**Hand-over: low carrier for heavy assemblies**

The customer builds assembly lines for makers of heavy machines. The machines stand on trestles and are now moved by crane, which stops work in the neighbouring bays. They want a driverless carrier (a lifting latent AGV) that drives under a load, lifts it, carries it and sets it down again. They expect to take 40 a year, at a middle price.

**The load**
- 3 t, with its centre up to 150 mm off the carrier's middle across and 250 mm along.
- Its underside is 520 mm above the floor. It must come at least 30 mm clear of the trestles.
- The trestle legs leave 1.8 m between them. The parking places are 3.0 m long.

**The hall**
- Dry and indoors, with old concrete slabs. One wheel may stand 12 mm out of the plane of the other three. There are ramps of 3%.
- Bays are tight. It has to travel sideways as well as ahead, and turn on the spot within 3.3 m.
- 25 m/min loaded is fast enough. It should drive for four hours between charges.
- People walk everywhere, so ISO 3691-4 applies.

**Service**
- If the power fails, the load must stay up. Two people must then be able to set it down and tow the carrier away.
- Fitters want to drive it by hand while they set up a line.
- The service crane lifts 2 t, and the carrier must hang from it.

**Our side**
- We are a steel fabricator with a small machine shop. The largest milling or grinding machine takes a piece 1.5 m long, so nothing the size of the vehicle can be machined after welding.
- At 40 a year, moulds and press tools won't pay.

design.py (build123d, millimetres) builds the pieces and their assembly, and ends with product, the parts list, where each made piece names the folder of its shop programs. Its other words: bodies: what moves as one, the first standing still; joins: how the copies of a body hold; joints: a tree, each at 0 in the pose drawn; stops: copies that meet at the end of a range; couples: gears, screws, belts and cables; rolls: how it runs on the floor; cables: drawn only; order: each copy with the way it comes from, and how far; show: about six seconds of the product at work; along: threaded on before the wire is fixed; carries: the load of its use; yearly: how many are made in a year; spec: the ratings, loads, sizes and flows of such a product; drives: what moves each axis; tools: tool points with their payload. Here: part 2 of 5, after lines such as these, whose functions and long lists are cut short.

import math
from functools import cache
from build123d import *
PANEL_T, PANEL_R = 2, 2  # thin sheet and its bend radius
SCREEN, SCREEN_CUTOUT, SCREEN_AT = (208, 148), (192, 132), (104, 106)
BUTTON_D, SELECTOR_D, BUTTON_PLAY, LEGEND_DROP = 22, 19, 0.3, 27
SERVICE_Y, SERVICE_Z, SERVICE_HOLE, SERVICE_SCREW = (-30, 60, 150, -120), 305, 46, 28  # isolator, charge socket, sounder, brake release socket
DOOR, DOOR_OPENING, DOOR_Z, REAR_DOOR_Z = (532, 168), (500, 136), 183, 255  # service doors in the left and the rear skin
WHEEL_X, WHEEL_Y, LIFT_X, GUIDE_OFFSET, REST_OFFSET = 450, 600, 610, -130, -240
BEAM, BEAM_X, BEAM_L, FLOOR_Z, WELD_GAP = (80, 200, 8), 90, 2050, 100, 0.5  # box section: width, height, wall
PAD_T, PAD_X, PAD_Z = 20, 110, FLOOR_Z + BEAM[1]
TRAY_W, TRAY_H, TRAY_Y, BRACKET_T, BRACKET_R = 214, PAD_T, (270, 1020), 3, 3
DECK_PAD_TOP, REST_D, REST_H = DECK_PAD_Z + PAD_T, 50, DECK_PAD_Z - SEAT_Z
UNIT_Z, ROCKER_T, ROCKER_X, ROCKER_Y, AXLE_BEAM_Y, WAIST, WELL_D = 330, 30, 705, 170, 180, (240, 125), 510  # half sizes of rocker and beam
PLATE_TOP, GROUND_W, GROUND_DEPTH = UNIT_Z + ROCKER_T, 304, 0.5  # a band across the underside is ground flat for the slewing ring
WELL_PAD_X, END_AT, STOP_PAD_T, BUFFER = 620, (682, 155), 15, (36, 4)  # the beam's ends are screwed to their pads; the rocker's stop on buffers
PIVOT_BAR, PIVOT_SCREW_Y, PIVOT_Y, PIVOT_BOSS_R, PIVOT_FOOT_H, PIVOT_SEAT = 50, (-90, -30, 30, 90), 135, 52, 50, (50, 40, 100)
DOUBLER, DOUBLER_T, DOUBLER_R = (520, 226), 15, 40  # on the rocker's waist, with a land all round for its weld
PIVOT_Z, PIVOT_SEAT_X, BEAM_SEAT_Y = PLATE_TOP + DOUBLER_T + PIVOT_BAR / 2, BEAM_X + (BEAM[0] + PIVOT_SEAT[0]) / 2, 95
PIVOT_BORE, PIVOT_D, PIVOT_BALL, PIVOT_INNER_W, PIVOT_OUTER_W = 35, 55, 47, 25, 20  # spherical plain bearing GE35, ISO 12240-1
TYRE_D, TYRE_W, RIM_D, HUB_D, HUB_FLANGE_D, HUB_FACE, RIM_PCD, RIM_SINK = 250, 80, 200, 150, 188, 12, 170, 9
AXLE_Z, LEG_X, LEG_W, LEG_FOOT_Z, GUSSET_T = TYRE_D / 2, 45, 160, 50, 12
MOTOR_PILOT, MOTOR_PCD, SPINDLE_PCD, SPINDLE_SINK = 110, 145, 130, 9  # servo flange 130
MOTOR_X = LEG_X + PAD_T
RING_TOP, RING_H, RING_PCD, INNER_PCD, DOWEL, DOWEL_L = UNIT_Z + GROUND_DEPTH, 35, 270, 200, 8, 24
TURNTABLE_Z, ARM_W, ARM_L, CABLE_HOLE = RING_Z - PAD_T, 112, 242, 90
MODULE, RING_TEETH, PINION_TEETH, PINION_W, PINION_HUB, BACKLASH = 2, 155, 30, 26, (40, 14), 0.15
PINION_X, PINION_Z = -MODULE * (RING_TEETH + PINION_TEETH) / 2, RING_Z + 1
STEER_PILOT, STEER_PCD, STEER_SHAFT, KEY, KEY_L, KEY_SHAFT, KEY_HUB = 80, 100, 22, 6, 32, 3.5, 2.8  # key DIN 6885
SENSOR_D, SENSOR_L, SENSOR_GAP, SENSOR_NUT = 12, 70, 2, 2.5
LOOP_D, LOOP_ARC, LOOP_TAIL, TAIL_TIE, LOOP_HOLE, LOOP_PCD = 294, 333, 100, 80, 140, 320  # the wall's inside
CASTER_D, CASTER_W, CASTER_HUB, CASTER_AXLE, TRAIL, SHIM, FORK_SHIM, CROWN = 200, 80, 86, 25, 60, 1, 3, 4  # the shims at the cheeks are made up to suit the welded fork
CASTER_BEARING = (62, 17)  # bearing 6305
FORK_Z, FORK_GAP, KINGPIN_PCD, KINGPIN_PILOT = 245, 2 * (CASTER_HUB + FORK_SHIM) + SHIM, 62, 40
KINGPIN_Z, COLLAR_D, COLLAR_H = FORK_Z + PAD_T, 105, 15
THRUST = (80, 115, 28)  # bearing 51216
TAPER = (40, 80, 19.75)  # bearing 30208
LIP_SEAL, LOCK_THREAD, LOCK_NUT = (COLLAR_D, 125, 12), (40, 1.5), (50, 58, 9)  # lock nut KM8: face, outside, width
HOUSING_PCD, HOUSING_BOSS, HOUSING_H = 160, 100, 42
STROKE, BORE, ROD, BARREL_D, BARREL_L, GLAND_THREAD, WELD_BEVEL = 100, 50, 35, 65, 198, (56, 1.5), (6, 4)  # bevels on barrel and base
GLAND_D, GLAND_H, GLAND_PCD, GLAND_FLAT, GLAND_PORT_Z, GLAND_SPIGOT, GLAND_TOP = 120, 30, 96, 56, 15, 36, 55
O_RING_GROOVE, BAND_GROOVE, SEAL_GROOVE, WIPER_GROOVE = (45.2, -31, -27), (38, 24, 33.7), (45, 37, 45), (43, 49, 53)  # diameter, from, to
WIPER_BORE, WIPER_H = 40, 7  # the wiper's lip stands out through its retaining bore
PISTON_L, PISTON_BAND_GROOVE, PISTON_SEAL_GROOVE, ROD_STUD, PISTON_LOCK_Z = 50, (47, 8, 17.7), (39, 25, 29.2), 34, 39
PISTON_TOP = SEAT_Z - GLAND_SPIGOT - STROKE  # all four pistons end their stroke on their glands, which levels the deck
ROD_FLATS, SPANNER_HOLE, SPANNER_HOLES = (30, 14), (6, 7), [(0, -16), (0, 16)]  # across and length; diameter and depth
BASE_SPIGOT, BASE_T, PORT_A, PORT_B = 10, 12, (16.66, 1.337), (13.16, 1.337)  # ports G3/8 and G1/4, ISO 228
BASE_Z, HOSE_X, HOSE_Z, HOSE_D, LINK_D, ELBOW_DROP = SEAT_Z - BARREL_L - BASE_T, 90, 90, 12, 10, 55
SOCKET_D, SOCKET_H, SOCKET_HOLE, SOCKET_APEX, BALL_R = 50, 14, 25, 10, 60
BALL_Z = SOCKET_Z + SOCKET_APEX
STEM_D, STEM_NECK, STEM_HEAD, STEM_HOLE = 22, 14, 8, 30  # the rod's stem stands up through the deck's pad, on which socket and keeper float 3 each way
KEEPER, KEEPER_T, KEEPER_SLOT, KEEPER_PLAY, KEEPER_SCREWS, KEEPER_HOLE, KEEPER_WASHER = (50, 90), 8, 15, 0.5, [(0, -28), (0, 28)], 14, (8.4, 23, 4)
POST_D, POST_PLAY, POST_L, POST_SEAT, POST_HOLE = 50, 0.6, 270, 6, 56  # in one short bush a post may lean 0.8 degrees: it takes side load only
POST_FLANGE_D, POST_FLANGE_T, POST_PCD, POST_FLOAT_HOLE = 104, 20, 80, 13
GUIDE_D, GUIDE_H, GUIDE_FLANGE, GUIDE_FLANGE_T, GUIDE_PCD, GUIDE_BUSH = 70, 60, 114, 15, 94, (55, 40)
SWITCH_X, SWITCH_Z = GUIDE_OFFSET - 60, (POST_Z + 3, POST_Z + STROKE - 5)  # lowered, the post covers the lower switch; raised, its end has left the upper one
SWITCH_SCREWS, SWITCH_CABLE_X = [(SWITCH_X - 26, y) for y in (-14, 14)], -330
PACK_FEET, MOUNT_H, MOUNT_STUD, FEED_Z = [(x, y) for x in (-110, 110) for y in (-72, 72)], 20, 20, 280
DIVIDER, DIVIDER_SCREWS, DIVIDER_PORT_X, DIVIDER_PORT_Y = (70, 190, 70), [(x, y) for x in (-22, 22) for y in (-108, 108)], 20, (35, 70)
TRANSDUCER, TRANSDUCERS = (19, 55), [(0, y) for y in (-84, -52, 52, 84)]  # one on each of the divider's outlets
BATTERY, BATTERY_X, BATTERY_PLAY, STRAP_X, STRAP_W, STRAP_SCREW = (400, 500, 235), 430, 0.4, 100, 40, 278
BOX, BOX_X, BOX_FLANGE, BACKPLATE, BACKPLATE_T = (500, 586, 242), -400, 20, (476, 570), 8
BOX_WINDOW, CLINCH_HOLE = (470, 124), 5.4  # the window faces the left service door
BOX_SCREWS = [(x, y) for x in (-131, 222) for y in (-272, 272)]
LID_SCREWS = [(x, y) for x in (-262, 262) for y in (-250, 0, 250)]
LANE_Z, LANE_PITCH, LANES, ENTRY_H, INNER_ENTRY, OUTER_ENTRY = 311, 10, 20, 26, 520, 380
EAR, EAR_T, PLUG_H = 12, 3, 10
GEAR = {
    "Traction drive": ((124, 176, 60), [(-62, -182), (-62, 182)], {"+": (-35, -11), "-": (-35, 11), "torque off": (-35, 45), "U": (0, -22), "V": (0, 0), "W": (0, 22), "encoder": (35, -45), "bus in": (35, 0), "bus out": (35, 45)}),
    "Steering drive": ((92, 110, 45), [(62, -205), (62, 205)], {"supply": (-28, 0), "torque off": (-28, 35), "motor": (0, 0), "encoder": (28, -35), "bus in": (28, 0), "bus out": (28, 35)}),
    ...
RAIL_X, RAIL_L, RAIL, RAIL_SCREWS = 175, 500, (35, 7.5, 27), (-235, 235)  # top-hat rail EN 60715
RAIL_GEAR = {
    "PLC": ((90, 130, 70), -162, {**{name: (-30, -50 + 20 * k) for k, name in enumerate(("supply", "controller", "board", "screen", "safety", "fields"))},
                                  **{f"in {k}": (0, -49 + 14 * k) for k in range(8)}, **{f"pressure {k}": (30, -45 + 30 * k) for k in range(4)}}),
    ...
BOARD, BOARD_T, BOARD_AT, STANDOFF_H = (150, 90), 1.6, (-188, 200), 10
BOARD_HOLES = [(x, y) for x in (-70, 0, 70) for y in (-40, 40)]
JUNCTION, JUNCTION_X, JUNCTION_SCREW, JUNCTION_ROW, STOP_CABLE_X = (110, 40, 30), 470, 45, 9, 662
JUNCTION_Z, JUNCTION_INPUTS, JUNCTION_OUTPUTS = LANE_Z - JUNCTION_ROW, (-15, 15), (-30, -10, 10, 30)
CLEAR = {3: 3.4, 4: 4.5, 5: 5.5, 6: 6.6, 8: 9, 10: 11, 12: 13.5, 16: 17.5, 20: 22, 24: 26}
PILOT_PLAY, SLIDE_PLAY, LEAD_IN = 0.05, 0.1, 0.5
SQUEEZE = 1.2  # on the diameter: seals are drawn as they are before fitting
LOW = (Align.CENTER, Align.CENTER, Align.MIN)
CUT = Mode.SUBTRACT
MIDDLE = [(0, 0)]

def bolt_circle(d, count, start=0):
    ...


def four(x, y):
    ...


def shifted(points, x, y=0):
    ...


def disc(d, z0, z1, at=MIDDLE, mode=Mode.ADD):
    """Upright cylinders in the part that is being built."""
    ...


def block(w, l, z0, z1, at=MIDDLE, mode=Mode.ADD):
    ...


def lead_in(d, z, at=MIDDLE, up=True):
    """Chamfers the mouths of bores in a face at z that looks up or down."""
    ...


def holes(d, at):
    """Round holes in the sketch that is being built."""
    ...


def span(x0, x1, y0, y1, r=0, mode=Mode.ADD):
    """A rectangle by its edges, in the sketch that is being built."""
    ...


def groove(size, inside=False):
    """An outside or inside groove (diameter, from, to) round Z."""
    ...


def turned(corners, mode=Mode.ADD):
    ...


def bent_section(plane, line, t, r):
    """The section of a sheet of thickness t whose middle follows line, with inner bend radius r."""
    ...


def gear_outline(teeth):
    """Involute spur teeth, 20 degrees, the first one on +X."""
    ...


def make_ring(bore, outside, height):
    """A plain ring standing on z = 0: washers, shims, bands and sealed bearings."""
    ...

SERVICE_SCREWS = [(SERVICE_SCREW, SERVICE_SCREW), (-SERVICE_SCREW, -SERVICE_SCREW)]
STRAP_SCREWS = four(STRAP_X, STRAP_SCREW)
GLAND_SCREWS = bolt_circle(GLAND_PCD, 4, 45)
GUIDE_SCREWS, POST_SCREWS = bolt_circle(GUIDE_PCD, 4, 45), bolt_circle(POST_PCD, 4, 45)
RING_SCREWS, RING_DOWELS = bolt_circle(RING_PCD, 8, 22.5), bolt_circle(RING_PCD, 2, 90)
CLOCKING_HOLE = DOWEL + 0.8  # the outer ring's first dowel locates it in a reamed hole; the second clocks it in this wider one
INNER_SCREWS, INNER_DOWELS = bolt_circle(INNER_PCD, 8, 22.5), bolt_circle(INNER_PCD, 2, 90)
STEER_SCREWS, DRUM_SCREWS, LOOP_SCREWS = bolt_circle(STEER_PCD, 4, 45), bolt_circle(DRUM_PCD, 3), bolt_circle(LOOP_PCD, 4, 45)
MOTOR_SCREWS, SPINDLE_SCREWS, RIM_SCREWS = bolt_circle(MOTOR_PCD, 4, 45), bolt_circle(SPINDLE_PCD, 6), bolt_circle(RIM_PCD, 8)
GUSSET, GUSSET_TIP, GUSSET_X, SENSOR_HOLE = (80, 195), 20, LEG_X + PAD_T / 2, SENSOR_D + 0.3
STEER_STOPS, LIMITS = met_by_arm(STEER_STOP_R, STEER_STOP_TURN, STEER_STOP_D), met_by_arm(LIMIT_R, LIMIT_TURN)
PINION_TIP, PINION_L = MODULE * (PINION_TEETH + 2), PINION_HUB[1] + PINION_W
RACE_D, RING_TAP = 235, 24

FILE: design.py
def make_slewing_outer_ring():
    with BuildPart() as ring:
        extrude(gear_outline(RING_TEETH).moved(Pos(0, 0, 3)), amount=PINION_W - 2, dir=(0, 0, 1))
        disc(300, 3, RING_H)
        turned([(0, 0), (RACE_D + 0.2, 0), (RACE_D + 0.2, 11), (RACE_D + 12.2, 17), (RACE_D + 0.2, 23), (RACE_D + 0.2, RING_H), (0, RING_H)], CUT)
        disc(10, RING_H - RING_TAP, RING_H, RING_SCREWS, CUT)
        disc(DOWEL, RING_H - DOWEL_L / 2, RING_H, RING_DOWELS, CUT)
    return ring.part


def make_slewing_inner_ring():
    with BuildPart() as ring:
        turned([(165, 0, 1), (RACE_D - 6, 0), (RACE_D - 6, 3), (RACE_D, 3), (RACE_D, 11), (RACE_D + 12, 17), (RACE_D, 23), (RACE_D, RING_H - 3), (165, RING_H - 3, 1)])
        disc(10, 0, RING_TAP, INNER_SCREWS, CUT)
        disc(DOWEL, 0, DOWEL_L / 2, INNER_DOWELS, CUT)
        with Locations(Pos(-77, 0, 17) * Rot(0, 90, 0)):
            Cylinder(3.3, 14)  # grease nipple
    return ring.part


def make_slewing_seal():
    return make_ring(RACE_D - 6, RACE_D + 12, 2)


# Bought hub reducer
HUB_BEARING, HUB_CUP_W, CUP_BACKS = (90, 125, 23), 19, (-7, -4)  # two taper roller bearings 32918, back to back
HUB_SEAL, HUB_SEAL_Z, HUB_NUT, HUB_END, INPUT_Z = (100, 125, 8), 20, (104, 7), -46, (0, 50)
CONE_BACKS = (CUP_BACKS[0] - HUB_BEARING[2], CUP_BACKS[1] + HUB_BEARING[2])
HUB_NUT_Z = CONE_BACKS[0] - HUB_NUT[1]
MOTOR_SHAFT, SHAFT_END, INPUT_D, SET_SCREW_Z = 20, 22, 38, 37
SET_SCREW = Pos(0, -MOTOR_SHAFT / 2, SET_SCREW_Z) * Rot(90, 0, 0)  # z outward from the shaft


def make_hub_spindle():
    with BuildPart() as spindle:
        disc(HUB_BEARING[0], *CONE_BACKS)
        disc(HUB_NUT[0], HUB_NUT_Z, CONE_BACKS[0])
        disc(HUB_SEAL[0], CONE_BACKS[1], LEG_X)
        disc(148, LEG_X - 15, LEG_X)
        disc(MOTOR_PILOT - PILOT_PLAY, LEG_X, LEG_X + 8)
        chamfer(spindle.edges().group_by(Axis.Z)[-1], 1)
        disc(INPUT_D + 0.2, INPUT_Z[0] - 0.2, LEG_X + 8, mode=CUT)
        disc(70, HUB_NUT_Z, INPUT_Z[0] - 0.2, mode=CUT)  # room for the planet stages
        disc(8, LEG_X - 15, LEG_X, SPINDLE_SCREWS, CUT)
        with Locations(SET_SCREW):
            disc(8, 0, HUB_D / 2, mode=CUT)  # a key reaches the set screw here
    return spindle.part


def make_hub():
    d, (outer, inner), floor = HUB_BEARING[1], CUP_BACKS, HUB_NUT_Z - 1
    with BuildPart() as hub:
        turned([(0, HUB_END), (HUB_D - PILOT_PLAY, HUB_END, 2), (HUB_D - PILOT_PLAY, HUB_FACE), (HUB_FLANGE_D, HUB_FACE), (HUB_FLANGE_D, 28), (d, 28), (d, inner), (d - 9, inner), (d - 9, outer), (d, outer), (d, floor), (68, floor), (68, INPUT_Z[0] - 1), (0, INPUT_Z[0] - 1)])
        disc(8, HUB_FACE, 28, RIM_SCREWS, CUT)
    return hub.part


def make_hub_cup():
    with BuildPart() as cup:
        turned([(113.5, 0), (HUB_BEARING[1], 0, 1), (HUB_BEARING[1], HUB_CUP_W), (121.5, HUB_CUP_W)])
    return cup.part


def make_hub_cone():
    bore, _, width = HUB_BEARING
    with BuildPart() as cone:
        turned([(bore, 0), (100, 0), (100, 1.5), (114, 1.5), (120.7, 17.5), (108, 19.5), (108, width), (bore, width, 1)])
    return cone.part


def make_hub_input():
    with BuildPart() as sleeve:
        disc(INPUT_D, *INPUT_Z)
        disc(MOTOR_SHAFT, SHAFT_END - 1, INPUT_Z[1], mode=CUT)
        block(KEY, 2 * KEY_HUB + 2, SHAFT_END - 1, INPUT_Z[1], [(0, MOTOR_SHAFT / 2 - 1)], CUT)
        with Locations(SET_SCREW):
            disc(6, -2, INPUT_D / 2, mode=CUT)
    return sleeve.part


# Bought traction motor with brake and encoder
MOTOR_END, BRAKE_END, ENCODER_END, STATOR_Z, MOTOR_BEARING = 185, 228, 243, (98, 158), (20, 47, 14)
MOTOR_BEARING_Z, MOTOR_PLUG_X, MOTOR_PLUG_Z, DISC_Z = (MOTOR_X + 1, MOTOR_END - MOTOR_BEARING[2]), 130, 252, MOTOR_END + 7


def make_traction_case():
    with BuildPart() as case:
        with BuildSketch(Plane.XY.offset(MOTOR_X)):
            RectangleRounded(130, 130, 12)
            holes(CLEAR[8], MOTOR_SCREWS)
        extrude(amount=12)
        disc(MOTOR_PILOT - PILOT_PLAY, MOTOR_X - 5, MOTOR_X)
        disc(124, MOTOR_X, MOTOR_END)
        block(64, 80, MOTOR_PLUG_X, MOTOR_PLUG_X + 50, [(0, 95)])  # terminal box
        disc(112, MOTOR_BEARING_Z[0] + 18, MOTOR_BEARING_Z[1] - 1, mode=CUT)
        disc(MOTOR_BEARING[1], MOTOR_BEARING_Z[0], MOTOR_END, mode=CUT)
        disc(MOTOR_SHAFT + 1, MOTOR_X - 5, MOTOR_END, mode=CUT)
    return case.part


def make_traction_stator():
    with BuildPart() as stator:
        disc(112, *STATOR_Z)
        disc(104, STATOR_Z[0] - 10, STATOR_Z[1] + 10)  # end windings
        disc(72, STATOR_Z[0] - 10, STATOR_Z[1] + 10, mode=CUT)
    return stator.part


def make_traction_rotor():
    with BuildPart() as rotor:
        disc(MOTOR_SHAFT, SHAFT_END, ENCODER_END - 4)
        disc(25, MOTOR_BEARING_Z[0] + MOTOR_BEARING[2], MOTOR_BEARING_Z[1])
        disc(70.6, *STATOR_Z)
        block(KEY, KEY, SHAFT_END + 3, INPUT_Z[1] - 5, [(0, MOTOR_SHAFT / 2 - KEY_SHAFT + KEY / 2)])
    return rotor.part


def make_brake_body():
    with BuildPart() as body:
        disc(103, MOTOR_END, BRAKE_END)
        chamfer(body.edges().group_by(Axis.Z)[-1], 1)
        disc(82, DISC_Z, DISC_Z + 7.2, mode=CUT)
        disc(31, MOTOR_END, BRAKE_END, mode=CUT)
    return body.part


def make_brake_disc():
    with BuildPart() as rotor:
        disc(79, DISC_Z, DISC_Z + 7)
        disc(30, DISC_Z, DISC_Z + 20)
        disc(MOTOR_SHAFT, DISC_Z, DISC_Z + 20, mode=CUT)
    return rotor.part


def make_traction_encoder():
    with BuildPart() as encoder:
        disc(44, BRAKE_END, ENCODER_END)
        disc(MOTOR_SHAFT + 0.4, BRAKE_END, ENCODER_END - 3, mode=CUT)
    return encoder.part


# Bought steering gear motor, z from its flange
REDUCER_L, STEER_END, STEER_STATOR_Z, STEER_PLUG = 85, -195, (-175, -110), (54, -125)
SHOULDER_Z = PINION_Z - PINION_HUB[1] - TURNTABLE_Z
KEY_Z = SHOULDER_Z + PINION_L / 2


def make_steering_reducer():
    with BuildPart() as case:
        with BuildSketch():
            RectangleRounded(90, 90, 8)
            holes(CLEAR[6], STEER_SCREWS)
        extrude(amount=-12)
        disc(STEER_PILOT - PILOT_PLAY, 0, 5)
        disc(86, -REDUCER_L, 0)
        disc(30.1, -30, 5, mode=CUT)
        disc(60.2, -45.1, -29.9, mode=CUT)
        disc(14.1, -REDUCER_L, -30, mode=CUT)
    return case.part


def make_steering_shaft():
    end = SHOULDER_Z + PINION_L - 0.5
    with BuildPart() as shaft:
        turned([(0, -36), (14.2, -36), (14.2, -45), (60, -45), (60, -30), (30, -30), (30, SHOULDER_Z), (STEER_SHAFT - 0.02, SHOULDER_Z), (STEER_SHAFT - 0.02, end, 0.5), (8, end), (8, end - 19), (0, end - 19)])
        with BuildSketch(Plane.YZ.offset(STEER_SHAFT / 2 - KEY_SHAFT)):
            with Locations((0, KEY_Z)):
                SlotOverall(KEY_L, KEY, rotation=90)
        extrude(amount=KEY, mode=CUT)
    return shaft.part


def make_steering_case():
    with BuildPart() as case:
        with BuildSketch(Plane.XY.offset(STEER_END)):
            RegularPolygon(40, 8, major_radius=False, rotation=22.5)
        extrude(amount=-STEER_END - REDUCER_L)
        block(30, 32, STEER_PLUG[1] - 30, STEER_PLUG[1], [(0, -STEER_PLUG[0]), (0, STEER_PLUG[0])])  # motor and encoder plugs, out of the wheel's way
        disc(72, STEER_STATOR_Z[0] - 12, STEER_STATOR_Z[1] + 12, mode=CUT)
        disc(14.1, STEER_END, -REDUCER_L, mode=CUT)
    return case.part


def make_steering_stator():
    with BuildPart() as stator:
        disc(72, *STEER_STATOR_Z)
        disc(66, STEER_STATOR_Z[0] - 9, STEER_STATOR_Z[1] + 9)
        disc(45, STEER_STATOR_Z[0] - 9, STEER_STATOR_Z[1] + 9, mode=CUT)
    return stator.part


def make_steering_rotor():
    with BuildPart() as rotor:
        disc(14, STEER_END - 10, -36.2)
        disc(44, *STEER_STATOR_Z)
    return rotor.part


def make_steering_encoder():
    with BuildPart() as encoder:
        disc(60, STEER_END - 17, STEER_END)
        disc(14.4, STEER_END - 11, STEER_END, mode=CUT)
    return encoder.part


def make_key():
    with BuildPart() as key:
        with BuildSketch():
            SlotOverall(KEY_L, KEY)
        extrude(amount=KEY)
    return key.part


def make_proximity_switch():
    """Its sensing face lies on z = 0."""
    with BuildPart() as switch:
        turned([(0, 0), (SENSOR_D, 0, 0.5), (SENSOR_D, SENSOR_L, 1), (0, SENSOR_L)])
    return switch.part


# ================= Caster

KINGPIN_SCREWS = bolt_circle(KINGPIN_PCD, 4, 45)
HOUSING_SCREWS = bolt_circle(HOUSING_PCD, 4, 45)
CHEEK_Y, AXLE_HALF, AXLE_THREAD = (-55, TRAIL + 45), FORK_GAP / 2 + GUSSET_T - 4, 35


def make_caster_plate():
    with BuildPart() as plate:
        with BuildSketch():
            span(-FORK_GAP / 2 - 2 * GUSSET_T, FORK_GAP / 2 + 2 * GUSSET_T, CHEEK_Y[0] - 12, CHEEK_Y[1] + 12, 15)
            holes(KINGPIN_PILOT, MIDDLE)
            holes(CLEAR[10], KINGPIN_SCREWS)
        extrude(amount=PAD_T)
        lead_in(KINGPIN_PILOT, PAD_T)
    return plate.part


def make_caster_cheek():
    """Drawn round the axle."""
    top, front, back = FORK_Z - CASTER_D / 2, CHEEK_Y[0] - TRAIL, CHEEK_Y[1] - TRAIL
    with BuildPart() as cheek:
        with BuildSketch() as face:
            Polygon((front, top), (front, top - 25), (-25, -35), (35, -35), (back, top - 25), (back, top), align=None)
            fillet(face.vertices().group_by(Axis.Y)[0], 25)
            holes(CASTER_AXLE, MIDDLE)
        extrude(amount=GUSSET_T)
    return cheek.part


TAPER_TOP = UNIT_Z + TAPER[2] - KINGPIN_Z
KINGPIN_TOP, KINGPIN_RELIEF, BOSS_TOP = TAPER_TOP + LOCK_NUT[2] + 2, (37.7, TAPER_TOP - 2, TAPER_TOP + 1), COLLAR_H + 8
KINGPIN = [(0, -8), (KINGPIN_PILOT - PILOT_PLAY, -8, 1), (KINGPIN_PILOT - PILOT_PLAY, 0), (COLLAR_D, 0), (COLLAR_D, COLLAR_H, 1.5), (THRUST[0], COLLAR_H), (THRUST[0], BOSS_TOP, 1), (TAPER[0] - 0.01, BOSS_TOP),
           (TAPER[0] - 0.01, KINGPIN_TOP, 1.2), (0, KINGPIN_TOP)]


def make_kingpin():
    with BuildPart() as pin:
        turned(KINGPIN)
        groove(KINGPIN_RELIEF)
        disc(10, 0, BOSS_TOP, KINGPIN_SCREWS, CUT)
    return pin.part


THRUST_SEAT, SKIRT_END, CUP_SEAT = KINGPIN_Z + COLLAR_H + THRUST[2] - UNIT_Z, KINGPIN_Z + 1 - UNIT_Z, TAPER[1] - 0.03
SWIVEL_HOUSING = [(LIP_SEAL[1], SKIRT_END, 1), (140, SKIRT_END, 1), (140, -PAD_T), (190, -PAD_T, 1), (190, 0, 1), (HOUSING_BOSS, 0), (HOUSING_BOSS, HOUSING_H, 1.5), (CUP_SEAT, HOUSING_H, 1), (CUP_SEAT, 0), (71, 0), (71, THRUST_SEAT),
                  (THRUST[1] + 1.5, THRUST_SEAT), (THRUST[1] + 1.5, SKIRT_END + LIP_SEAL[2]), (LIP_SEAL[1], SKIRT_END + LIP_SEAL[2])]


def make_swivel_housing():
    with BuildPart() as housing:
        turned(SWIVEL_HOUSING)
        disc(16, -PAD_T, 0, HOUSING_SCREWS, CUT)
    return housing.part


AXLE_END, AXLE_RELIEF = AXLE_HALF + AXLE_THREAD, (16.4, AXLE_HALF, AXLE_HALF + 4)
AXLE = [(0, -AXLE_END), (20, -AXLE_END, 2), (20, -AXLE_HALF), (CASTER_AXLE - 0.04, -AXLE_HALF, 1), (CASTER_AXLE - 0.04, AXLE_HALF, 1), (20, AXLE_HALF), (20, AXLE_END, 2), (0, AXLE_END)]


def make_caster_axle():
    d, z0, z1 = AXLE_RELIEF
    with BuildPart() as axle:
        turned(AXLE)
        groove(AXLE_RELIEF)
        groove((d, -z1, -z0))
    return axle.part


TREAD_Z, TREAD_BORE = (CASTER_HUB - CASTER_W) / 2, 174


def make_caster_centre():
    seat, width = CASTER_BEARING
    half = [(seat - 6, width + 1), (seat, width + 1), (seat, 0.5), (80, 0.5), (80, CASTER_HUB / 2 - 6), (156, CASTER_HUB / 2 - 6), (156, TREAD_Z), (TREAD_BORE, TREAD_Z)]
    with BuildPart() as centre:
        turned(half + [(d, CASTER_HUB - z) for d, z in reversed(half)])
        with PolarLocations(59, 6):
            block(40, 6, 15, CASTER_HUB - 15)  # ribs
    return centre.part


def make_caster_tread():
    """Crowned, so that it swivels on a short patch."""
    r, z0, z1 = CASTER_D / 2, TREAD_Z, TREAD_Z + CASTER_W
    with BuildPart() as tread:
        with BuildSketch(Plane.XZ):
            with BuildLine():
                Polyline((r - CROWN, z0), (TREAD_BORE / 2, z0), (TREAD_BORE / 2, z1), (r - CROWN, z1))
                ThreePointArc((r - CROWN, z1), (r, CASTER_HUB / 2), (r - CROWN, z0))
            make_face()
        revolve(axis=Axis.Z)
    return tread.part


def make_caster_bearings():
    seat, width = CASTER_BEARING
    with BuildPart() as bearings:
        disc(34, 0, CASTER_HUB)  # inner rings and the spacer between them
        disc(seat, 1, width + 1)
        disc(seat, CASTER_HUB - width - 1, CASTER_HUB - 1)
        disc(CASTER_AXLE, 0, CASTER_HUB, mode=CUT)
    return bearings.part


THRUST_BALL, THRUST_R = 15, (THRUST[0] + THRUST[1]) / 4


def make_thrust_washer(bore):
    with BuildPart() as washer:
        turned([(bore, 0, 1), (THRUST[1], 0, 1), (THRUST[1], 9.8), (bore, 9.8)])
        with Locations((0, 0, THRUST[2] / 2 + 0.28)):
            Torus(THRUST_R, 0.52 * THRUST_BALL, mode=CUT)
    return washer.part


def make_thrust_balls():
    with BuildPart() as balls:
        add(make_ring(2 * THRUST_R - 18, 2 * THRUST_R + 18, 5).moved(Pos(0, 0, -2.5)))  # cage
        with PolarLocations(THRUST_R, 18):
            Sphere(THRUST_BALL / 2)
    return balls.part


def make_taper_cup():
    with BuildPart() as cup:
        turned([(64.7, 0), (TAPER[1], 0, 1), (TAPER[1], 16), (72.6, 16)])
    return cup.part


def make_taper_cone():
    with BuildPart() as cone:
        turned([(TAPER[0], 1.75), (53, 1.75), (53, 3), (66.1, 3), (72, 15), (58, 17), (58, TAPER[2]), (TAPER[0], TAPER[2], 1)])
    return cone.part


def make_bearing_nut():
    face, outside, width = LOCK_NUT
    with BuildPart() as nut:
        turned([(LOCK_THREAD[0], 0), (face, 0), (outside, 2.3), (outside, width), (LOCK_THREAD[0], width)])
        with PolarLocations(outside / 2, 4):
            block(5, 6, 0, width, mode=CUT)
    return nut.part


def make_lip_seal(bore, outside, height):
    with BuildPart() as seal:
        w, lip = outside - bore, bore - 2 * SQUEEZE
        turned([(outside, 0), (outside, height), (outside - 0.3 * w, height), (outside - 0.3 * w, 0.25 * height), (bore + 0.4 * w, 0.25 * height),
                (bore + 0.3 * w, 0.9 * height), (lip, 0.8 * height), (lip, 0.6 * height), (bore + 0.15 * w, 0)])
    return seal.part


def make_sealing_cap():
    with BuildPart() as cap:
        disc(TAPER[1], 0, 10)
        disc(TAPER[1] - 5, 0, 8, mode=CUT)
    return cap.part


# ================= Suspension (the drive wheel lies at -x of rocker and beam)

PIVOT_SCREWS, BRACKET_SCREWS = [(0, y) for y in PIVOT_SCREW_Y], [(-PIVOT_SEAT_X, 0), (PIVOT_SEAT_X, 0)]
BEAM_SEATS, BEAM_ENDS, ROCKER_TAP = four(PIVOT_SEAT_X, BEAM_SEAT_Y), four(*END_AT), 18


def wheel_carrier(half_width):
    """What rocker and beam share."""
    with BuildPart() as plate:
        with BuildSketch() as plan:
            Rectangle(2 * ROCKER_X, 2 * WAIST[1])
            for s in (-1, 1):
                span(s * WAIST[0], s * ROCKER_X, -half_width, half_width)
            fillet(plan.vertices(), 15)
            for d, points in ((LOOP_HOLE, MIDDLE), (CLEAR[10], RING_SCREWS), (DOWEL, RING_DOWELS[:1]), (CLOCKING_HOLE, RING_DOWELS[1:]), (12, STEER_STOPS), (SENSOR_HOLE, LIMITS), (5, LOOP_SCREWS)):
                holes(d, shifted(points, -WHEEL_X))
            for d, points in ((HOUSING_BOSS + 4, MIDDLE), (CLEAR[16], HOUSING_SCREWS)):
                holes(d, shifted(points, WHEEL_X))
        extrude(amount=ROCKER_T)
        block(GROUND_W, 2 * half_width, 0, GROUND_DEPTH, [(-WHEEL_X, 0)], CUT)
    return plate.part


def make_suspension_plate():
    """The rocker. The pivot shaft's threads are blind, so that its underside, which is in tension there, stays whole."""
    with BuildPart() as plate:
        add(wheel_carrier(ROCKER_Y))
        disc(16, ROCKER_T - ROCKER_TAP, ROCKER_T, PIVOT_SCREWS, CUT)
    return plate.part


def make_rocker_doubler():
    """It deepens the rocker under the pivot shaft, where the bending is greatest."""
    with BuildPart() as plate:
        with BuildSketch():
            RectangleRounded(*DOUBLER, DOUBLER_R)
            holes(CLEAR[16], PIVOT_SCREWS)
        extrude(amount=DOUBLER_T)
    return plate.part


def make_axle_beam():
    """It is shimmed on its seats and pads (not drawn, simplified), so that its screws don't bend it."""
    with BuildPart() as plate:
        add(wheel_carrier(AXLE_BEAM_Y))
        disc(CLEAR[16], 0, ROCKER_T, BEAM_SEATS + BEAM_ENDS, CUT)
    return plate.part


PIVOT_MIDDLE = PIVOT_Y + PIVOT_OUTER_W / 2
PIVOT_SHOULDER, PIVOT_END, PIVOT_JOURNAL = PIVOT_MIDDLE - PIVOT_INNER_W / 2, PIVOT_MIDDLE + PIVOT_INNER_W / 2 + 1, PIVOT_BORE - 0.02


def make_pivot_shaft():
    """Along z, with +y up."""
    with BuildPart() as shaft:
        turned([(0, -PIVOT_END), (PIVOT_JOURNAL, -PIVOT_END, 1), (PIVOT_JOURNAL, PIVOT_END, 1), (0, PIVOT_END)])
        block(PIVOT_BAR, PIVOT_BAR, -PIVOT_SHOULDER, PIVOT_SHOULDER)
        with Locations(Rot(90, 0, 0)):
            disc(CLEAR[16], -PIVOT_BAR / 2, PIVOT_BAR / 2, PIVOT_SCREWS, CUT)
    return shaft.part


PIVOT_FOOT, PIVOT_CLEARANCE, BRACKET_SPOT = UNIT_Z - PIVOT_Z, 46, (26, 2)  # spot face: diameter, depth
BRACKET_SHOULDER, BRACKET_BORE = PIVOT_FOOT + PIVOT_FOOT_H + BRACKET_SPOT[1], PIVOT_D - 0.04


def pivot_bracket_blank(stock=0):
    """As it leaves the torch, with stock on its foot."""
    end = PIVOT_SEAT_X + PIVOT_SEAT[0] / 2
    with BuildPart() as blank:
        with BuildSketch() as face:
            span(-end, end, PIVOT_FOOT - stock, BRACKET_SHOULDER)
            Circle(PIVOT_BOSS_R)
            fillet(face.vertices().filter_by(lambda v: abs(v.Y - BRACKET_SHOULDER) < 0.01 and abs(v.X) < end), 15)
            holes(PIVOT_CLEARANCE, MIDDLE)
        extrude(amount=-ROCKER_T)
    return blank.part


def make_pivot_bracket():
    """A bridge over the cable tray, drawn round the pivot with +y up. The bearing's seat opens in the face at z = 0."""
    with BuildPart() as bracket:
        add(pivot_bracket_blank())
        disc(BRACKET_BORE, -PIVOT_OUTER_W, 0, mode=CUT)
        lead_in(BRACKET_BORE, 0)
        with Locations(Pos(0, BRACKET_SHOULDER, -ROCKER_T / 2) * Rot(-90, 0, 0)):
            disc(CLEAR[16], PIVOT_FOOT - BRACKET_SHOULDER, 0, BRACKET_SCREWS, CUT)
            disc(BRACKET_SPOT[0], -BRACKET_SPOT[1], 0, BRACKET_SCREWS, CUT)
    return bracket.part


def make_pivot_outer_ring():
    with BuildPart() as ring:
        disc(PIVOT_D, -PIVOT_OUTER_W / 2, PIVOT_OUTER_W / 2)
        Sphere((PIVOT_BALL + PILOT_PLAY) / 2, mode=CUT)
    return ring.part


def make_pivot_inner_ring():
    with BuildPart() as ring:
        add(make_ring(PIVOT_BORE, PIVOT_D, PIVOT_INNER_W).moved(Pos(0, 0, -PIVOT_INNER_W / 2)))
        Sphere(PIVOT_BALL / 2, mode=Mode.INTERSECT)
    return ring.part


# ================= Lift (cylinder and guide housing have z = 0 on their seat)

BARREL_RELIEF = (GLAND_THREAD[0] + 0.5, -20, -16)
BARREL = [(BORE, -BARREL_L, 0.5), (BARREL_D, -BARREL_L, WELD_BEVEL[0]), (BARREL_D, 0, 1), (GLAND_THREAD[0], 0), (GLAND_THREAD[0], BARREL_RELIEF[1]), (BORE + 2, BARREL_RELIEF[1]), (BORE, BARREL_RELIEF[1] - 3)]


def make_barrel():
    with BuildPart() as barrel:
        turned(BARREL)
        groove(BARREL_RELIEF, inside=True)
    return barrel.part


CYLINDER_BASE = [(PORT_A[0], 0), (BARREL_D, 0, 1), (BARREL_D, BASE_T, WELD_BEVEL[1]), (BORE - SLIDE_PLAY, BASE_T), (BORE - SLIDE_PLAY, BASE_T + BASE_SPIGOT, 1), (PORT_A[0], BASE_T + BASE_SPIGOT)]


def make_cylinder_base():
    with BuildPart() as base:
        turned(CYLINDER_BASE)
    return base.part


GLAND_RELIEF, GLAND_OIL_WAY, GLAND_THREAD_END, PORT_DEPTH = (53.6, -4, 0), (39, -GLAND_SPIGOT, 20), -15, 13
GLAND = [(GLAND_OIL_WAY[0], -GLAND_SPIGOT, 0.5), (BORE - PILOT_PLAY, -GLAND_SPIGOT, 1), (BORE - PILOT_PLAY, GLAND_THREAD_END), (GLAND_THREAD[0], GLAND_THREAD_END, 1.2), (GLAND_THREAD[0], 0), (GLAND_D, 0, 1), (GLAND_D, GLAND_H, 1),
         (62, GLAND_H), (62, GLAND_TOP, 2), (WIPER_BORE, GLAND_TOP, 0.5), (WIPER_BORE, WIPER_GROOVE[1]), (ROD + 0.3, WIPER_GROOVE[1]), (ROD + 0.3, GLAND_OIL_WAY[2]), (GLAND_OIL_WAY[0], GLAND_OIL_WAY[2])]


def make_gland():
    with BuildPart() as gland:
        turned(GLAND)
        groove(GLAND_RELIEF)
        groove(O_RING_GROOVE)
        for size in (BAND_GROOVE, SEAL_GROOVE, WIPER_GROOVE):
            groove(size, inside=True)
        disc(CLEAR[12], 0, GLAND_H, GLAND_SCREWS, CUT)
        block(20, GLAND_D, 0, GLAND_H, [(GLAND_FLAT + 10, 0)], CUT)
        with Locations(Pos(GLAND_FLAT, 0, GLAND_PORT_Z) * Rot(0, 90, 0)):
            disc(PORT_B[0], -PORT_DEPTH, 0, mode=CUT)
            disc(6, -GLAND_FLAT, 0, mode=CUT)
    return gland.part

PISTON = [(0, 0), (BORE - 0.3, 0, 1), (BORE - 0.3, PISTON_L, 1), (0, PISTON_L)]
PISTON_LOCK = Pos(10, 0, PISTON_LOCK_Z) * Rot(0, 90, 0)  # z outward from the rod's thread, on the rod's side of the seal


def make_piston():
    with BuildPart() as piston:
        turned(PISTON)
        groove(PISTON_BAND_GROOVE)
        groove(PISTON_SEAL_GROOVE)
        disc(20, PISTON_L - ROD_STUD - 2, PISTON_L, mode=CUT)
        with Locations(*[(x, y, SPANNER_HOLE[1]) for x, y in SPANNER_HOLES]):  # for a pin spanner
            disc(SPANNER_HOLE[0], -SPANNER_HOLE[1], 0, mode=CUT)
            Cone(SPANNER_HOLE[0] / 2, 0, 0.3 * SPANNER_HOLE[0], align=LOW, mode=CUT)
        with Locations(PISTON_LOCK):
            disc(6, -2, BORE / 2, mode=CUT)
    return piston.part


def ball_drop(d):
    """How far the rod's spherical end lies under its top at this diameter."""
    return BALL_R - math.sqrt(BALL_R**2 - d**2 / 4)


ROD_L, ROD_RELIEF, BALL_CENTRE = BALL_Z - ball_drop(STEM_D) - PISTON_TOP, (16.4, -4, 0), BALL_Z - BALL_R - PISTON_TOP
STEM_GROOVE = (STEM_NECK, DECK_PAD_TOP - 1 - PISTON_TOP, DECK_PAD_TOP + KEEPER_T + KEEPER_PLAY - PISTON_TOP)
STEM_TOP, FLATS_Z = STEM_GROOVE[2] + STEM_HEAD, round(ROD_L) - ROD_FLATS[1]
PISTON_ROD = [(0, -ROD_STUD), (20, -ROD_STUD, 2), (20, 0), (ROD - SLIDE_PLAY, 0, 2), (ROD - SLIDE_PLAY, ROD_L), (STEM_D, ROD_L), (STEM_D, STEM_TOP, 2), (0, STEM_TOP)]


def make_piston_rod():
    """Its spherical shoulder lifts the deck, and the head of its stem pulls it down."""
    with BuildPart() as rod:
        turned(PISTON_ROD)
        groove(ROD_RELIEF)
        groove(STEM_GROOVE)
        with BuildSketch(Plane.XZ):  # spherical shoulder
            span(STEM_D / 2, ROD, ROD_L - 10, ROD_L)
            with Locations((0, BALL_CENTRE)):
                Circle(BALL_R, mode=CUT)
        revolve(axis=Axis.Z, mode=CUT)
        block(10, ROD, FLATS_Z, ROD_L, [(side * (ROD_FLATS[0] / 2 + 5), 0) for side in (-1, 1)], CUT)  # spanner flats, for tightening the piston on the bench
    return rod.part


SOCKET_BORE = ROD + 0.5
ROD_SOCKET = [(SOCKET_HOLE, 0), (SOCKET_D, 0, 0.5), (SOCKET_D, SOCKET_H, 1), (SOCKET_HOLE, SOCKET_H)]


def make_rod_socket():
    with BuildPart() as socket:
        turned(ROD_SOCKET)
        with BuildSketch(Plane.XZ):  # spherical seat
            span(0, SOCKET_BORE / 2, 0, SOCKET_H)
            with Locations((0, SOCKET_APEX - BALL_R)):
                Circle(BALL_R, mode=Mode.INTERSECT)
        revolve(axis=Axis.Z, mode=CUT)
        chamfer(socket.edges().group_by(Axis.Z)[0].sort_by(SortBy.RADIUS)[0], 1)
    return socket.part


def make_rod_keeper():
    """Through the hatch it slides under the head of the rod's stem, and is screwed to the deck's pad: no screw turns against the rod."""
    with BuildPart() as keeper:
        with BuildSketch() as plan:
            Rectangle(*KEEPER)
            span(0, KEEPER[0], -KEEPER_SLOT / 2, KEEPER_SLOT / 2, mode=CUT)
            fillet(plan.vertices().filter_by(lambda v: abs(v.X) > 1), 4)
            holes(KEEPER_SLOT, MIDDLE)
            holes(KEEPER_HOLE, KEEPER_SCREWS)
        extrude(amount=KEEPER_T)
    return keeper.part


def make_groove_ring(size, d, play=0.2):
    """A seal or wear band that fills its groove (diameter, from, to) up to the face of diameter d."""
    return make_ring(min(size[0], d), max(size[0], d), size[2] - size[1] - play)


def make_rod_seal():
    with BuildPart() as seal:  # its lips open downward, to the pressure
        turned([(ROD + 1, 0), (ROD + 3, 0), (ROD + 5, 3), (ROD + 7, 0), (ROD + 9, 0), (SEAL_GROOVE[0] + SQUEEZE / 2, 1.3), (SEAL_GROOVE[0], 7), (ROD + 0.4, 7), (ROD - SQUEEZE, 1.3)])
    return seal.part


def make_wiper():
    d, z0, z1 = WIPER_GROOVE
    foot = z1 - z0 - 0.2
    with BuildPart() as wiper:
        turned([(ROD + 1.5, 0), (d, 0), (d, foot), (WIPER_BORE - 0.4, foot), (ROD + 0.6, WIPER_H), (ROD - SQUEEZE, WIPER_H), (ROD + 1.5, foot)])
    return wiper.part


def make_o_ring(bore, cord):
    with BuildPart() as ring:
        Torus((bore + cord) / 2, cord / 2)
    return ring.part


VALVE, NIPPLE_L, VALVE_PORT_Y, BANJO_THREAD, BONDED_SEAL = (60, 56, 30), 20, 15, 12, (17.3, 23.8, 2)
VALVE_Z = BASE_Z - BONDED_SEAL[2]
BANJO_Z = VALVE_Z - VALVE[2] - BONDED_SEAL[2]
BANJO_L = BASE_Z + BANJO_THREAD - BANJO_Z


def make_holding_valve():
    """Its top lies on z = 0, and it swings on its banjo bolt until that is tight. Both hoses come from -x; the link to the gland rises at +x."""
    with BuildPart() as valve:
        block(*VALVE[:2], -VALVE[2], 0)
        block(HOSE_X + 12, 24, -VALVE[2], 0, [((HOSE_X + 12) / 2, 0)])
        disc(18, 0, NIPPLE_L, [(HOSE_X, 0)])
        with Locations(Pos(0, 0, HOSE_Z - VALVE_Z) * Rot(0, 90, 0)):
            disc(18, -VALVE[0] / 2 - NIPPLE_L, 0, [(0, -VALVE_PORT_Y), (0, VALVE_PORT_Y)])
        disc(PORT_A[0] + 0.2, -VALVE[2], 0, mode=CUT)
        disc(PORT_A[0] + 5, 8 - VALVE[2], -8, mode=CUT)  # oil gallery
    return valve.part


def make_banjo_bolt():
    port = BONDED_SEAL[2] + VALVE[2] / 2
    with BuildPart() as bolt:
        hexagon(22, -9, 0)
        disc(PORT_A[0], 0, BANJO_L)
        disc(8, port - 4, BANJO_L, mode=CUT)
        with Locations(Pos(0, 0, port) * Rot(0, 90, 0)):
            Cylinder(3, PORT_A[0] + 2, mode=CUT)
    return bolt.part


ELBOW_STUD, ELBOW_NUT = (-11, 12), (19, 7)  # from, to; across flats, height


def make_gland_elbow():
    """Its stud points to -x from the gland's flat and is locked at any angle. Its outlet lies under the seat, where a spanner swings."""
    reach = HOSE_X - GLAND_FLAT
    with BuildPart() as elbow:
        with Locations(Rot(0, 90, 0)):
            disc(PORT_B[0], *ELBOW_STUD)
            disc(17, ELBOW_STUD[1], reach)
        block(20, 20, -10, 10, [(reach, 0)])
        disc(16, -ELBOW_DROP, 0, [(reach, 0)])
        with Locations(Rot(0, 90, 0)):
            disc(6, ELBOW_STUD[0], reach + 3, mode=CUT)
        disc(6, -ELBOW_DROP, 0, [(reach, 0)], CUT)
    return elbow.part


POST_TAP, POST_SHANK = 36, POST_D - POST_PLAY
GUIDE_POST = [(0, 0), (POST_SHANK, 0, 3), (POST_SHANK, POST_L, 1), (0, POST_L)]


def make_guide_post():
    with BuildPart() as post:
        turned(GUIDE_POST)
        disc(16, POST_L - POST_TAP, POST_L, mode=CUT)
    return post.part


POST_FLANGE = [(POST_SHANK + SLIDE_PLAY, 0, 0.5), (POST_FLANGE_D, 0, 1), (POST_FLANGE_D, POST_FLANGE_T, 1), (CLEAR[16], POST_FLANGE_T), (CLEAR[16], POST_SEAT), (POST_SHANK + SLIDE_PLAY, POST_SEAT)]


def make_post_flange():
    """It lies on top of the deck's pad; its wide holes let the post find its bush before the screws are tightened."""
    with BuildPart() as flange:
        turned(POST_FLANGE)
        disc(POST_FLOAT_HOLE, 0, POST_FLANGE_T, POST_SCREWS, CUT)
    return flange.part


BUSH_SEAT_Z = GUIDE_H - 1 - GUIDE_BUSH[1]
GUIDE_HOUSING = [(POST_D + 3, 0, 1), (GUIDE_FLANGE, 0, 1), (GUIDE_FLANGE, GUIDE_FLANGE_T, 1), (GUIDE_D, GUIDE_FLANGE_T), (GUIDE_D, GUIDE_H, 1), (GUIDE_BUSH[0], GUIDE_H, 1), (GUIDE_BUSH[0], BUSH_SEAT_Z), (POST_D + 3, BUSH_SEAT_Z)]


def make_guide_housing():
    with BuildPart() as housing:
        turned(GUIDE_HOUSING)
        disc(CLEAR[10], 0, GUIDE_FLANGE_T, GUIDE_SCREWS, CUT)
    return housing.part


def make_guide_bush():
    with BuildPart() as bush:
        turned([(POST_D, 0, 0.5), (GUIDE_BUSH[0], 0, 0.5), (GUIDE_BUSH[0], GUIDE_BUSH[1], 0.5), (POST_D, GUIDE_BUSH[1], 0.5)])
    return bush.part


def make_switch_bracket():
    """Round the cylinder's axis, hanging from the seat's underside at z = 0."""
    foot = -BRACKET_T / 2
    with BuildPart() as bracket:
        extrude(bent_section(Plane.XZ, [(SWITCH_X - 42, foot), (SWITCH_X, foot), (SWITCH_X, SWITCH_Z[0] - 21 - PAD_Z)], BRACKET_T, BRACKET_R), amount=25, both=True)
        disc(CLEAR[6], -BRACKET_T, 0, SWITCH_SCREWS, CUT)
        with BuildSketch(Plane.YZ.offset(SWITCH_X)):
            with Locations(*[(0, z - PAD_Z) for z in SWITCH_Z]):
                SlotOverall(26, SENSOR_HOLE, rotation=90)
        extrude(amount=BRACKET_T, both=True, mode=CUT)
    return bracket.part


# Bought power pack, z from its feet, along x
PACK_Z, PACK_AXIS, PACK_FOOT_T, PACK_BLOCK, PACK_SPIGOT = FLOOR_Z + MOUNT_H, 90, 6, (110, 120, 175), (90, 15)
PACK_STUDS, PACK_STUD_Z, PACK_COIL, PACK_COIL_Z = [(-200, -20), (-200, 20)], PACK_AXIS + 74, (100, 46), 205

PACK_MOTOR, PACK_TANK = (Pos(side * PACK_BLOCK[0] / 2, 0, PACK_AXIS) * Rot(0, side * 90, 0) for side in (-1, 1))
PACK_MOTOR_SCREWS, FILLER_X = four(48, 48), 200


def make_pack_block():
    with BuildPart() as manifold:
        with BuildSketch():
            RectangleRounded(250, 172, 10)
            holes(CLEAR[8], PACK_FEET)
        extrude(amount=PACK_FOOT_T)
        block(*PACK_BLOCK[:2], 0, PACK_BLOCK[2])
        block(*PACK_COIL, PACK_BLOCK[2], PACK_COIL_Z)  # solenoid valve
        block(PACK_COIL[0] + 16, 8, PACK_COIL_Z - 19, PACK_COIL_Z - 11)  # its override buttons
        with Locations(Pos(20, PACK_BLOCK[1] / 2, PACK_AXIS + 30) * Rot(-90, 0, 0)):  # hand pump; its lever goes in through the rear door
            disc(36, 0, 16)
            disc(24, 16, 38)
            disc(16, 18, 38, mode=CUT)
        with Locations(PACK_MOTOR, PACK_TANK):
            disc(PACK_SPIGOT[0], -PACK_SPIGOT[1], 0, mode=CUT)
        with Locations(PACK_MOTOR):
            disc(6, -14, 0, PACK_MOTOR_SCREWS, CUT)
        with Locations(Pos(0, 0, FEED_Z - PACK_Z) * Rot(90, 0, 0)):
            disc(18, 0, PACK_BLOCK[1] / 2 + 15, [(-DIVIDER_PORT_X, 0), (DIVIDER_PORT_X, 0)])
    return manifold.part


def make_pack_motor():
    with BuildPart() as motor:
        with Locations(PACK_MOTOR):
            disc(114, 0, 195)
            disc(PACK_SPIGOT[0] - SLIDE_PLAY, -PACK_SPIGOT[1] + 1, 0)
            block(116, 116, 0, 8)
            disc(CLEAR[6], 0, 8, PACK_MOTOR_SCREWS, CUT)
        fillet(motor.edges().group_by(Axis.X)[0], 10)
        disc(14, PACK_AXIS, PACK_STUD_Z, PACK_STUDS)
    return motor.part


def make_pack_tank():
    with BuildPart() as tank:
        with Locations(PACK_TANK):
            disc(PACK_SPIGOT[0], -PACK_SPIGOT[1] + 1, 0)  # threaded neck
            disc(118, 0, 75)
            disc(160, 75, 345)
        fillet(tank.edges().group_by(Axis.X)[-1], 15)
        with Locations(Pos(FILLER_X, 0, PACK_AXIS) * Rot(-45, 0, 0)):
            disc(40, 0, 105)  # filler and breather, facing the rear door
    return tank.part


def make_rubber_mount():
    with BuildPart() as mount:
        disc(30, 0, MOUNT_H)
        disc(8, -MOUNT_STUD, MOUNT_H + MOUNT_STUD)
    return mount.part


DIVIDER_PORTS = [(x, s * y) for x in (-DIVIDER_PORT_X, DIVIDER_PORT_X) for y in DIVIDER_PORT_Y for s in (-1, 1)] + [(-DIVIDER_PORT_X, 0), (DIVIDER_PORT_X, 0)]


def make_flow_divider():
    with BuildPart() as divider:
        with BuildSketch():
            RectangleRounded(DIVIDER[0], DIVIDER[1] + 52, 5)
            holes(CLEAR[8], DIVIDER_SCREWS)
        extrude(amount=8)
        block(*DIVIDER[:2], 0, DIVIDER[2])
        disc(18, DIVIDER[2], DIVIDER[2] + NIPPLE_L - 5, DIVIDER_PORTS)
        disc(TRANSDUCER[0], DIVIDER[2], DIVIDER[2] + TRANSDUCER[1], TRANSDUCERS)
    return divider.part


# ================= Battery and electrical box

def make_battery_tray():
    x, z = BATTERY[0] / 2 + BATTERY_PLAY + BRACKET_T / 2, BRACKET_T / 2
    with BuildPart() as tray:
        extrude(bent_section(Plane.XZ, [(-x, 35), (-x, z), (x, z), (x, 35)], BRACKET_T, BRACKET_R), amount=STRAP_SCREW + 18, both=True)
        disc(CLEAR[8], 0, BRACKET_T, STRAP_SCREWS, CUT)
    return tray.part


def make_battery_strap():
    y, low, high, end = BATTERY[1] / 2 + BATTERY_PLAY + BRACKET_T / 2, BRACKET_T / 2, BATTERY[2] + BRACKET_T / 2, STRAP_SCREW + 16
    with BuildPart() as strap:
        extrude(bent_section(Plane.YZ, [(-end, low), (-y, low), (-y, high), (y, high), (y, low), (end, low)], BRACKET_T, BRACKET_R), amount=STRAP_W / 2, both=True)
        disc(CLEAR[8], 0, BRACKET_T, [(0, -STRAP_SCREW), (0, STRAP_SCREW)], CUT)
    return strap.part


BATTERY_Z, BATTERY_PLUGS = FLOOR_Z + BRACKET_T, {"+": -35, "-": -12, "data": 11, "charge": 34}


def make_battery():
    with BuildPart() as pack:
        block(*BATTERY[:2], 0, BATTERY[2])
        fillet(pack.edges(), 5)
        with Locations(Pos(-BATTERY[0] / 2, 0, LANE_Z - BATTERY_Z) * Rot(0, -90, 0)):
            disc(20, 0, 20, [(0, y) for y in BATTERY_PLUGS.values()])
        for y in (-150, 150):
            block(90, 30, BATTERY[2] - 20, BATTERY[2], [(0, y)], CUT)  # grips
    return pack.part


def make_electrical_box():
    x, end, low, high = (BOX[0] - PANEL_T) / 2, BOX[0] / 2 + BOX_FLANGE, PANEL_T / 2, BOX[2] - PANEL_T / 2
    with BuildPart() as box:
        extrude(bent_section(Plane.XZ, [(-end, high), (-x, high), (-x, low), (x, low), (x, high), (end, high)], PANEL_T, PANEL_R), amount=BOX[1] / 2, both=True)
        for side, length in ((1, INNER_ENTRY), (-1, OUTER_ENTRY)):
            with BuildSketch(Plane.YZ.offset(side * x)):
                with Locations((0, LANE_Z - FLOOR_Z)):
                    SlotOverall(length, ENTRY_H)
            extrude(amount=PANEL_T, both=True, mode=CUT)
        with BuildSketch(Plane.YZ.offset(-x)):
            with Locations((0, DOOR_Z - FLOOR_Z)):
                RectangleRounded(*BOX_WINDOW, 15)
        extrude(amount=PANEL_T, both=True, mode=CUT)
        disc(CLEAR[6], 0, PANEL_T, BOX_SCREWS, CUT)
        disc(CLINCH_HOLE, BOX[2] - PANEL_T, BOX[2], LID_SCREWS, CUT)
    return box.part


def make_box_end():
    with BuildPart() as end:
        with BuildSketch() as face:
            span(-BOX[0] / 2, BOX[0] / 2, 0, BOX[2])
            fillet(face.vertices().group_by(Axis.Y)[0], PANEL_R + PANEL_T)
            with Locations((0, 150)):
                with GridLocations(110, 14, 4, 3):
                    SlotOverall(80, 5, mode=CUT)  # vents
        extrude(amount=PANEL_T)
    return end.part


def make_box_lid():
    with BuildPart() as lid:
        with BuildSketch():
            RectangleRounded(BOX[0] + 2 * BOX_FLANGE, BOX[1] + 2 * PANEL_T, 5)
            holes(CLEAR[4], LID_SCREWS)
        extrude(amount=PANEL_T)
    return lid.part


def ear_holes(name):
    """A unit's screws: four in the wide ones, else two."""
    w, l, _ = GEAR[name][0]
    return four(w / 2 - 12, (l + EAR) / 2) if w > 95 else [(0, -(l + EAR) / 2), (0, (l + EAR) / 2)]


GEAR_SCREWS = [p for name, (_, places, _) in GEAR.items() for at in places for p in shifted(ear_holes(name), *at)]
RAIL_HOLES = [(RAIL_X, y) for y in RAIL_SCREWS]
STANDOFFS = [(BOARD_AT[0] - y, BOARD_AT[1] + x) for x, y in BOARD_HOLES]


def make_backplate():
    with BuildPart() as plate:
        with BuildSketch():
            RectangleRounded(*BACKPLATE, 10)
            holes(CLEAR[6], BOX_SCREWS)
            holes(4, GEAR_SCREWS + RAIL_HOLES)
            holes(3, STANDOFFS)
        extrude(amount=BACKPLATE_T)
    return plate.part


def make_output_board():
    with BuildPart() as board:
        with BuildSketch():
            RectangleRounded(*BOARD, 3)
            holes(3.2, BOARD_HOLES)
        extrude(amount=BOARD_T)
    return board.part


def make_gear(name):
    """A bought unit with mounting ears, and its plugs on top."""
    (w, l, h), _, plugs = GEAR[name]
    with BuildPart() as unit:
        block(w, l, 0, h)
        chamfer(unit.edges().group_by(Axis.Z)[-1], 2)
        block(w, l + 2 * EAR, 0, EAR_T)
        disc(CLEAR[4], 0, EAR_T, ear_holes(name), CUT)
        disc(15, h, h + PLUG_H, list(plugs.values()))
        if "drive" in name:
            for z in range(8, h - 8, 8):
                block(8, l, z, z + 4, [(-w / 2, 0), (w / 2, 0)], CUT)  # cooling ribs
    return unit.part


def make_rail():
    w, h, foot = RAIL
    with BuildPart() as rail:
        extrude(bent_section(Plane.XZ, [(-w / 2, h - 0.5), (0.5 - foot / 2, h - 0.5), (0.5 - foot / 2, 0.5), (foot / 2 - 0.5, 0.5), (foot / 2 - 0.5, h - 0.5), (w / 2, h - 0.5)], 1, 0.8), amount=RAIL_L / 2, both=True)
        disc(CLEAR[4], 0, 1, [(0, y) for y in RAIL_SCREWS], CUT)
    return rail.part


def make_rail_gear(name):
    """A bought unit that clips on the rail."""
    (w, l, h), _, plugs = RAIL_GEAR[name]
    with BuildPart() as unit:
        block(w, l, RAIL[1], RAIL[1] + h)
        chamfer(unit.edges().group_by(Axis.Z)[-1], 2)
        block(RAIL[0] + 4, l, RAIL[1] - 3, RAIL[1])
        block(RAIL[0], l, RAIL[1] - 1, RAIL[1], mode=CUT)
        block(RAIL[0] - 1.2, l, RAIL[1] - 3, RAIL[1], mode=CUT)
        block(12, 12, RAIL[1] + h, RAIL[1] + h + PLUG_H, list(plugs.values()))
    return unit.part


def make_entry_seal(length):
    """Its groove lies on the sheet between z = -PANEL_T / 2 and PANEL_T / 2."""
    with BuildPart() as seal:
        with BuildSketch():
            SlotOverall(length + 6, ENTRY_H + 6)
            SlotOverall(length - 6, ENTRY_H - 6, mode=CUT)
        extrude(amount=PANEL_T / 2 + 2, both=True)
        with BuildSketch():
            SlotOverall(length + 10, ENTRY_H + 10)
            SlotOverall(length, ENTRY_H, mode=CUT)
        extrude(amount=PANEL_T / 2, both=True, mode=CUT)
    return seal.part


def make_junction_box():
    w, l, h = JUNCTION
    with BuildPart() as box:
        block(w, l, 0, 6)
        block(w - 32, l, 0, h)
        disc(CLEAR[5], 0, 6, [(-JUNCTION_SCREW, 0), (JUNCTION_SCREW, 0)], CUT)
        disc(14, h, h + PLUG_H, [(x, JUNCTION_ROW) for x in JUNCTION_INPUTS] + [(x, -JUNCTION_ROW) for x in JUNCTION_OUTPUTS])
    return box.part


def service_body():
    """What the units in the left skin share: flange, screw holes and the body behind the skin."""
    with BuildSketch() as flange:
        RectangleRounded(72, 72, 6)
        holes(CLEAR[5], SERVICE_SCREWS)
    extrude(flange.sketch, amount=5)
    disc(SERVICE_HOLE - 1, -50, 0)


def make_isolator():
    with BuildPart() as isolator:
        service_body()
        disc(46, 5, 14)
        block(12, 52, 14, 30)  # handle
    return isolator.part


def make_charge_socket():
    with BuildPart() as socket:
        service_body()
        disc(54, 5, 22)  # screw cap
        fillet(socket.edges().group_by(Axis.Z)[-1], 4)
    return socket.part


def make_release_socket():
    with BuildPart() as socket:
        service_body()
        disc(32, 5, 20)  # screw cap
        fillet(socket.edges().group_by(Axis.Z)[-1], 3)
    return socket.part


def make_sounder():
    with BuildPart() as sounder:
        service_body()
        disc(52, 5, 12)
        disc(4, 8, 12, bolt_circle(34, 8) + bolt_circle(16, 4), CUT)
    return sounder.part


# ================= Bought fittings that show: z outward from the face that they sit on

BUTTON_SHANK, CONTACT_DEPTH, CONTACT_L = 14, 52, 40  # behind the panel


def make_button_body(thread, collar, height):
    with BuildPart() as body:
        disc(collar, 0, height)
        fillet(body.edges().group_by(Axis.Z)[-1], 1.2)
        disc(thread, -BUTTON_SHANK, 0)
        disc(thread - 3, height - 2, height, mode=CUT)
    return body.part


def make_button_cap(thread, rise):
    with BuildPart() as cap:
        disc(thread - 3, -2, rise)
        fillet(cap.edges().group_by(Axis.Z)[-1], 1.5)
    return cap.part


def make_selector_knob():
    with BuildPart() as knob:
        disc(SELECTOR_D - 3, -2, 1)
        block(5, SELECTOR_D - 4, 1, 9)
        fillet(knob.edges().group_by(Axis.Z)[-1], 1.5)
    return knob.part


def make_mushroom():
    with BuildPart() as head:
        disc(40, 9, 28)
        fillet(head.edges().group_by(Axis.Z)[-1], 7)
        fillet(head.edges().group_by(Axis.Z)[0], 1.5)
        disc(BUTTON_D - 3, -2, 9)
    return head.part


def make_ring_nut(thread):
    with BuildPart() as nut:
        disc(thread + 7, -BUTTON_SHANK, -PANEL_T)
        disc(3, -PANEL_T - 6, -PANEL_T, bolt_circle(thread + 7, 8), CUT)
        disc(thread, -BUTTON_SHANK, -PANEL_T, mode=CUT)
    return nut.part


def make_contact_block():
    with BuildPart() as contacts:
        block(29, 29, -19, -BUTTON_SHANK)
        block(9.7, CONTACT_L, -CONTACT_DEPTH, -19, [(-5, 0), (5, 0)])
        disc(6, -CONTACT_DEPTH, 2 - CONTACT_DEPTH, four(5, 13), CUT)  # terminal screws
    return contacts.part


def make_legend_plate():
    with BuildPart() as plate:
        with BuildSketch():
            RectangleRounded(32, 18, 1.5)
        extrude(amount=1)
    return plate.part


SCREEN_DEPTH, GLASS, CLAMP_T, CLAMP_SCREWS = 34, (170, 102), 4, [(84, -30), (84, 30)]


def make_screen_case():
    with BuildPart() as case:
        with BuildSketch():
            RectangleRounded(*SCREEN, 5)
        extrude(amount=6)
        chamfer(case.edges().group_by(Axis.Z)[-1], 1.5)
        block(SCREEN_CUTOUT[0] - 1, SCREEN_CUTOUT[1] - 1, -SCREEN_DEPTH, 0)
        block(GLASS[0] + 3, GLASS[1] + 3, 3, 6, mode=CUT)
        disc(4, -SCREEN_DEPTH, 10 - SCREEN_DEPTH, four(*CLAMP_SCREWS[1]), CUT)
    return case.part


def make_screen_glass():
    with BuildPart() as glass:
        block(*GLASS, 3, 5)
    return glass.part
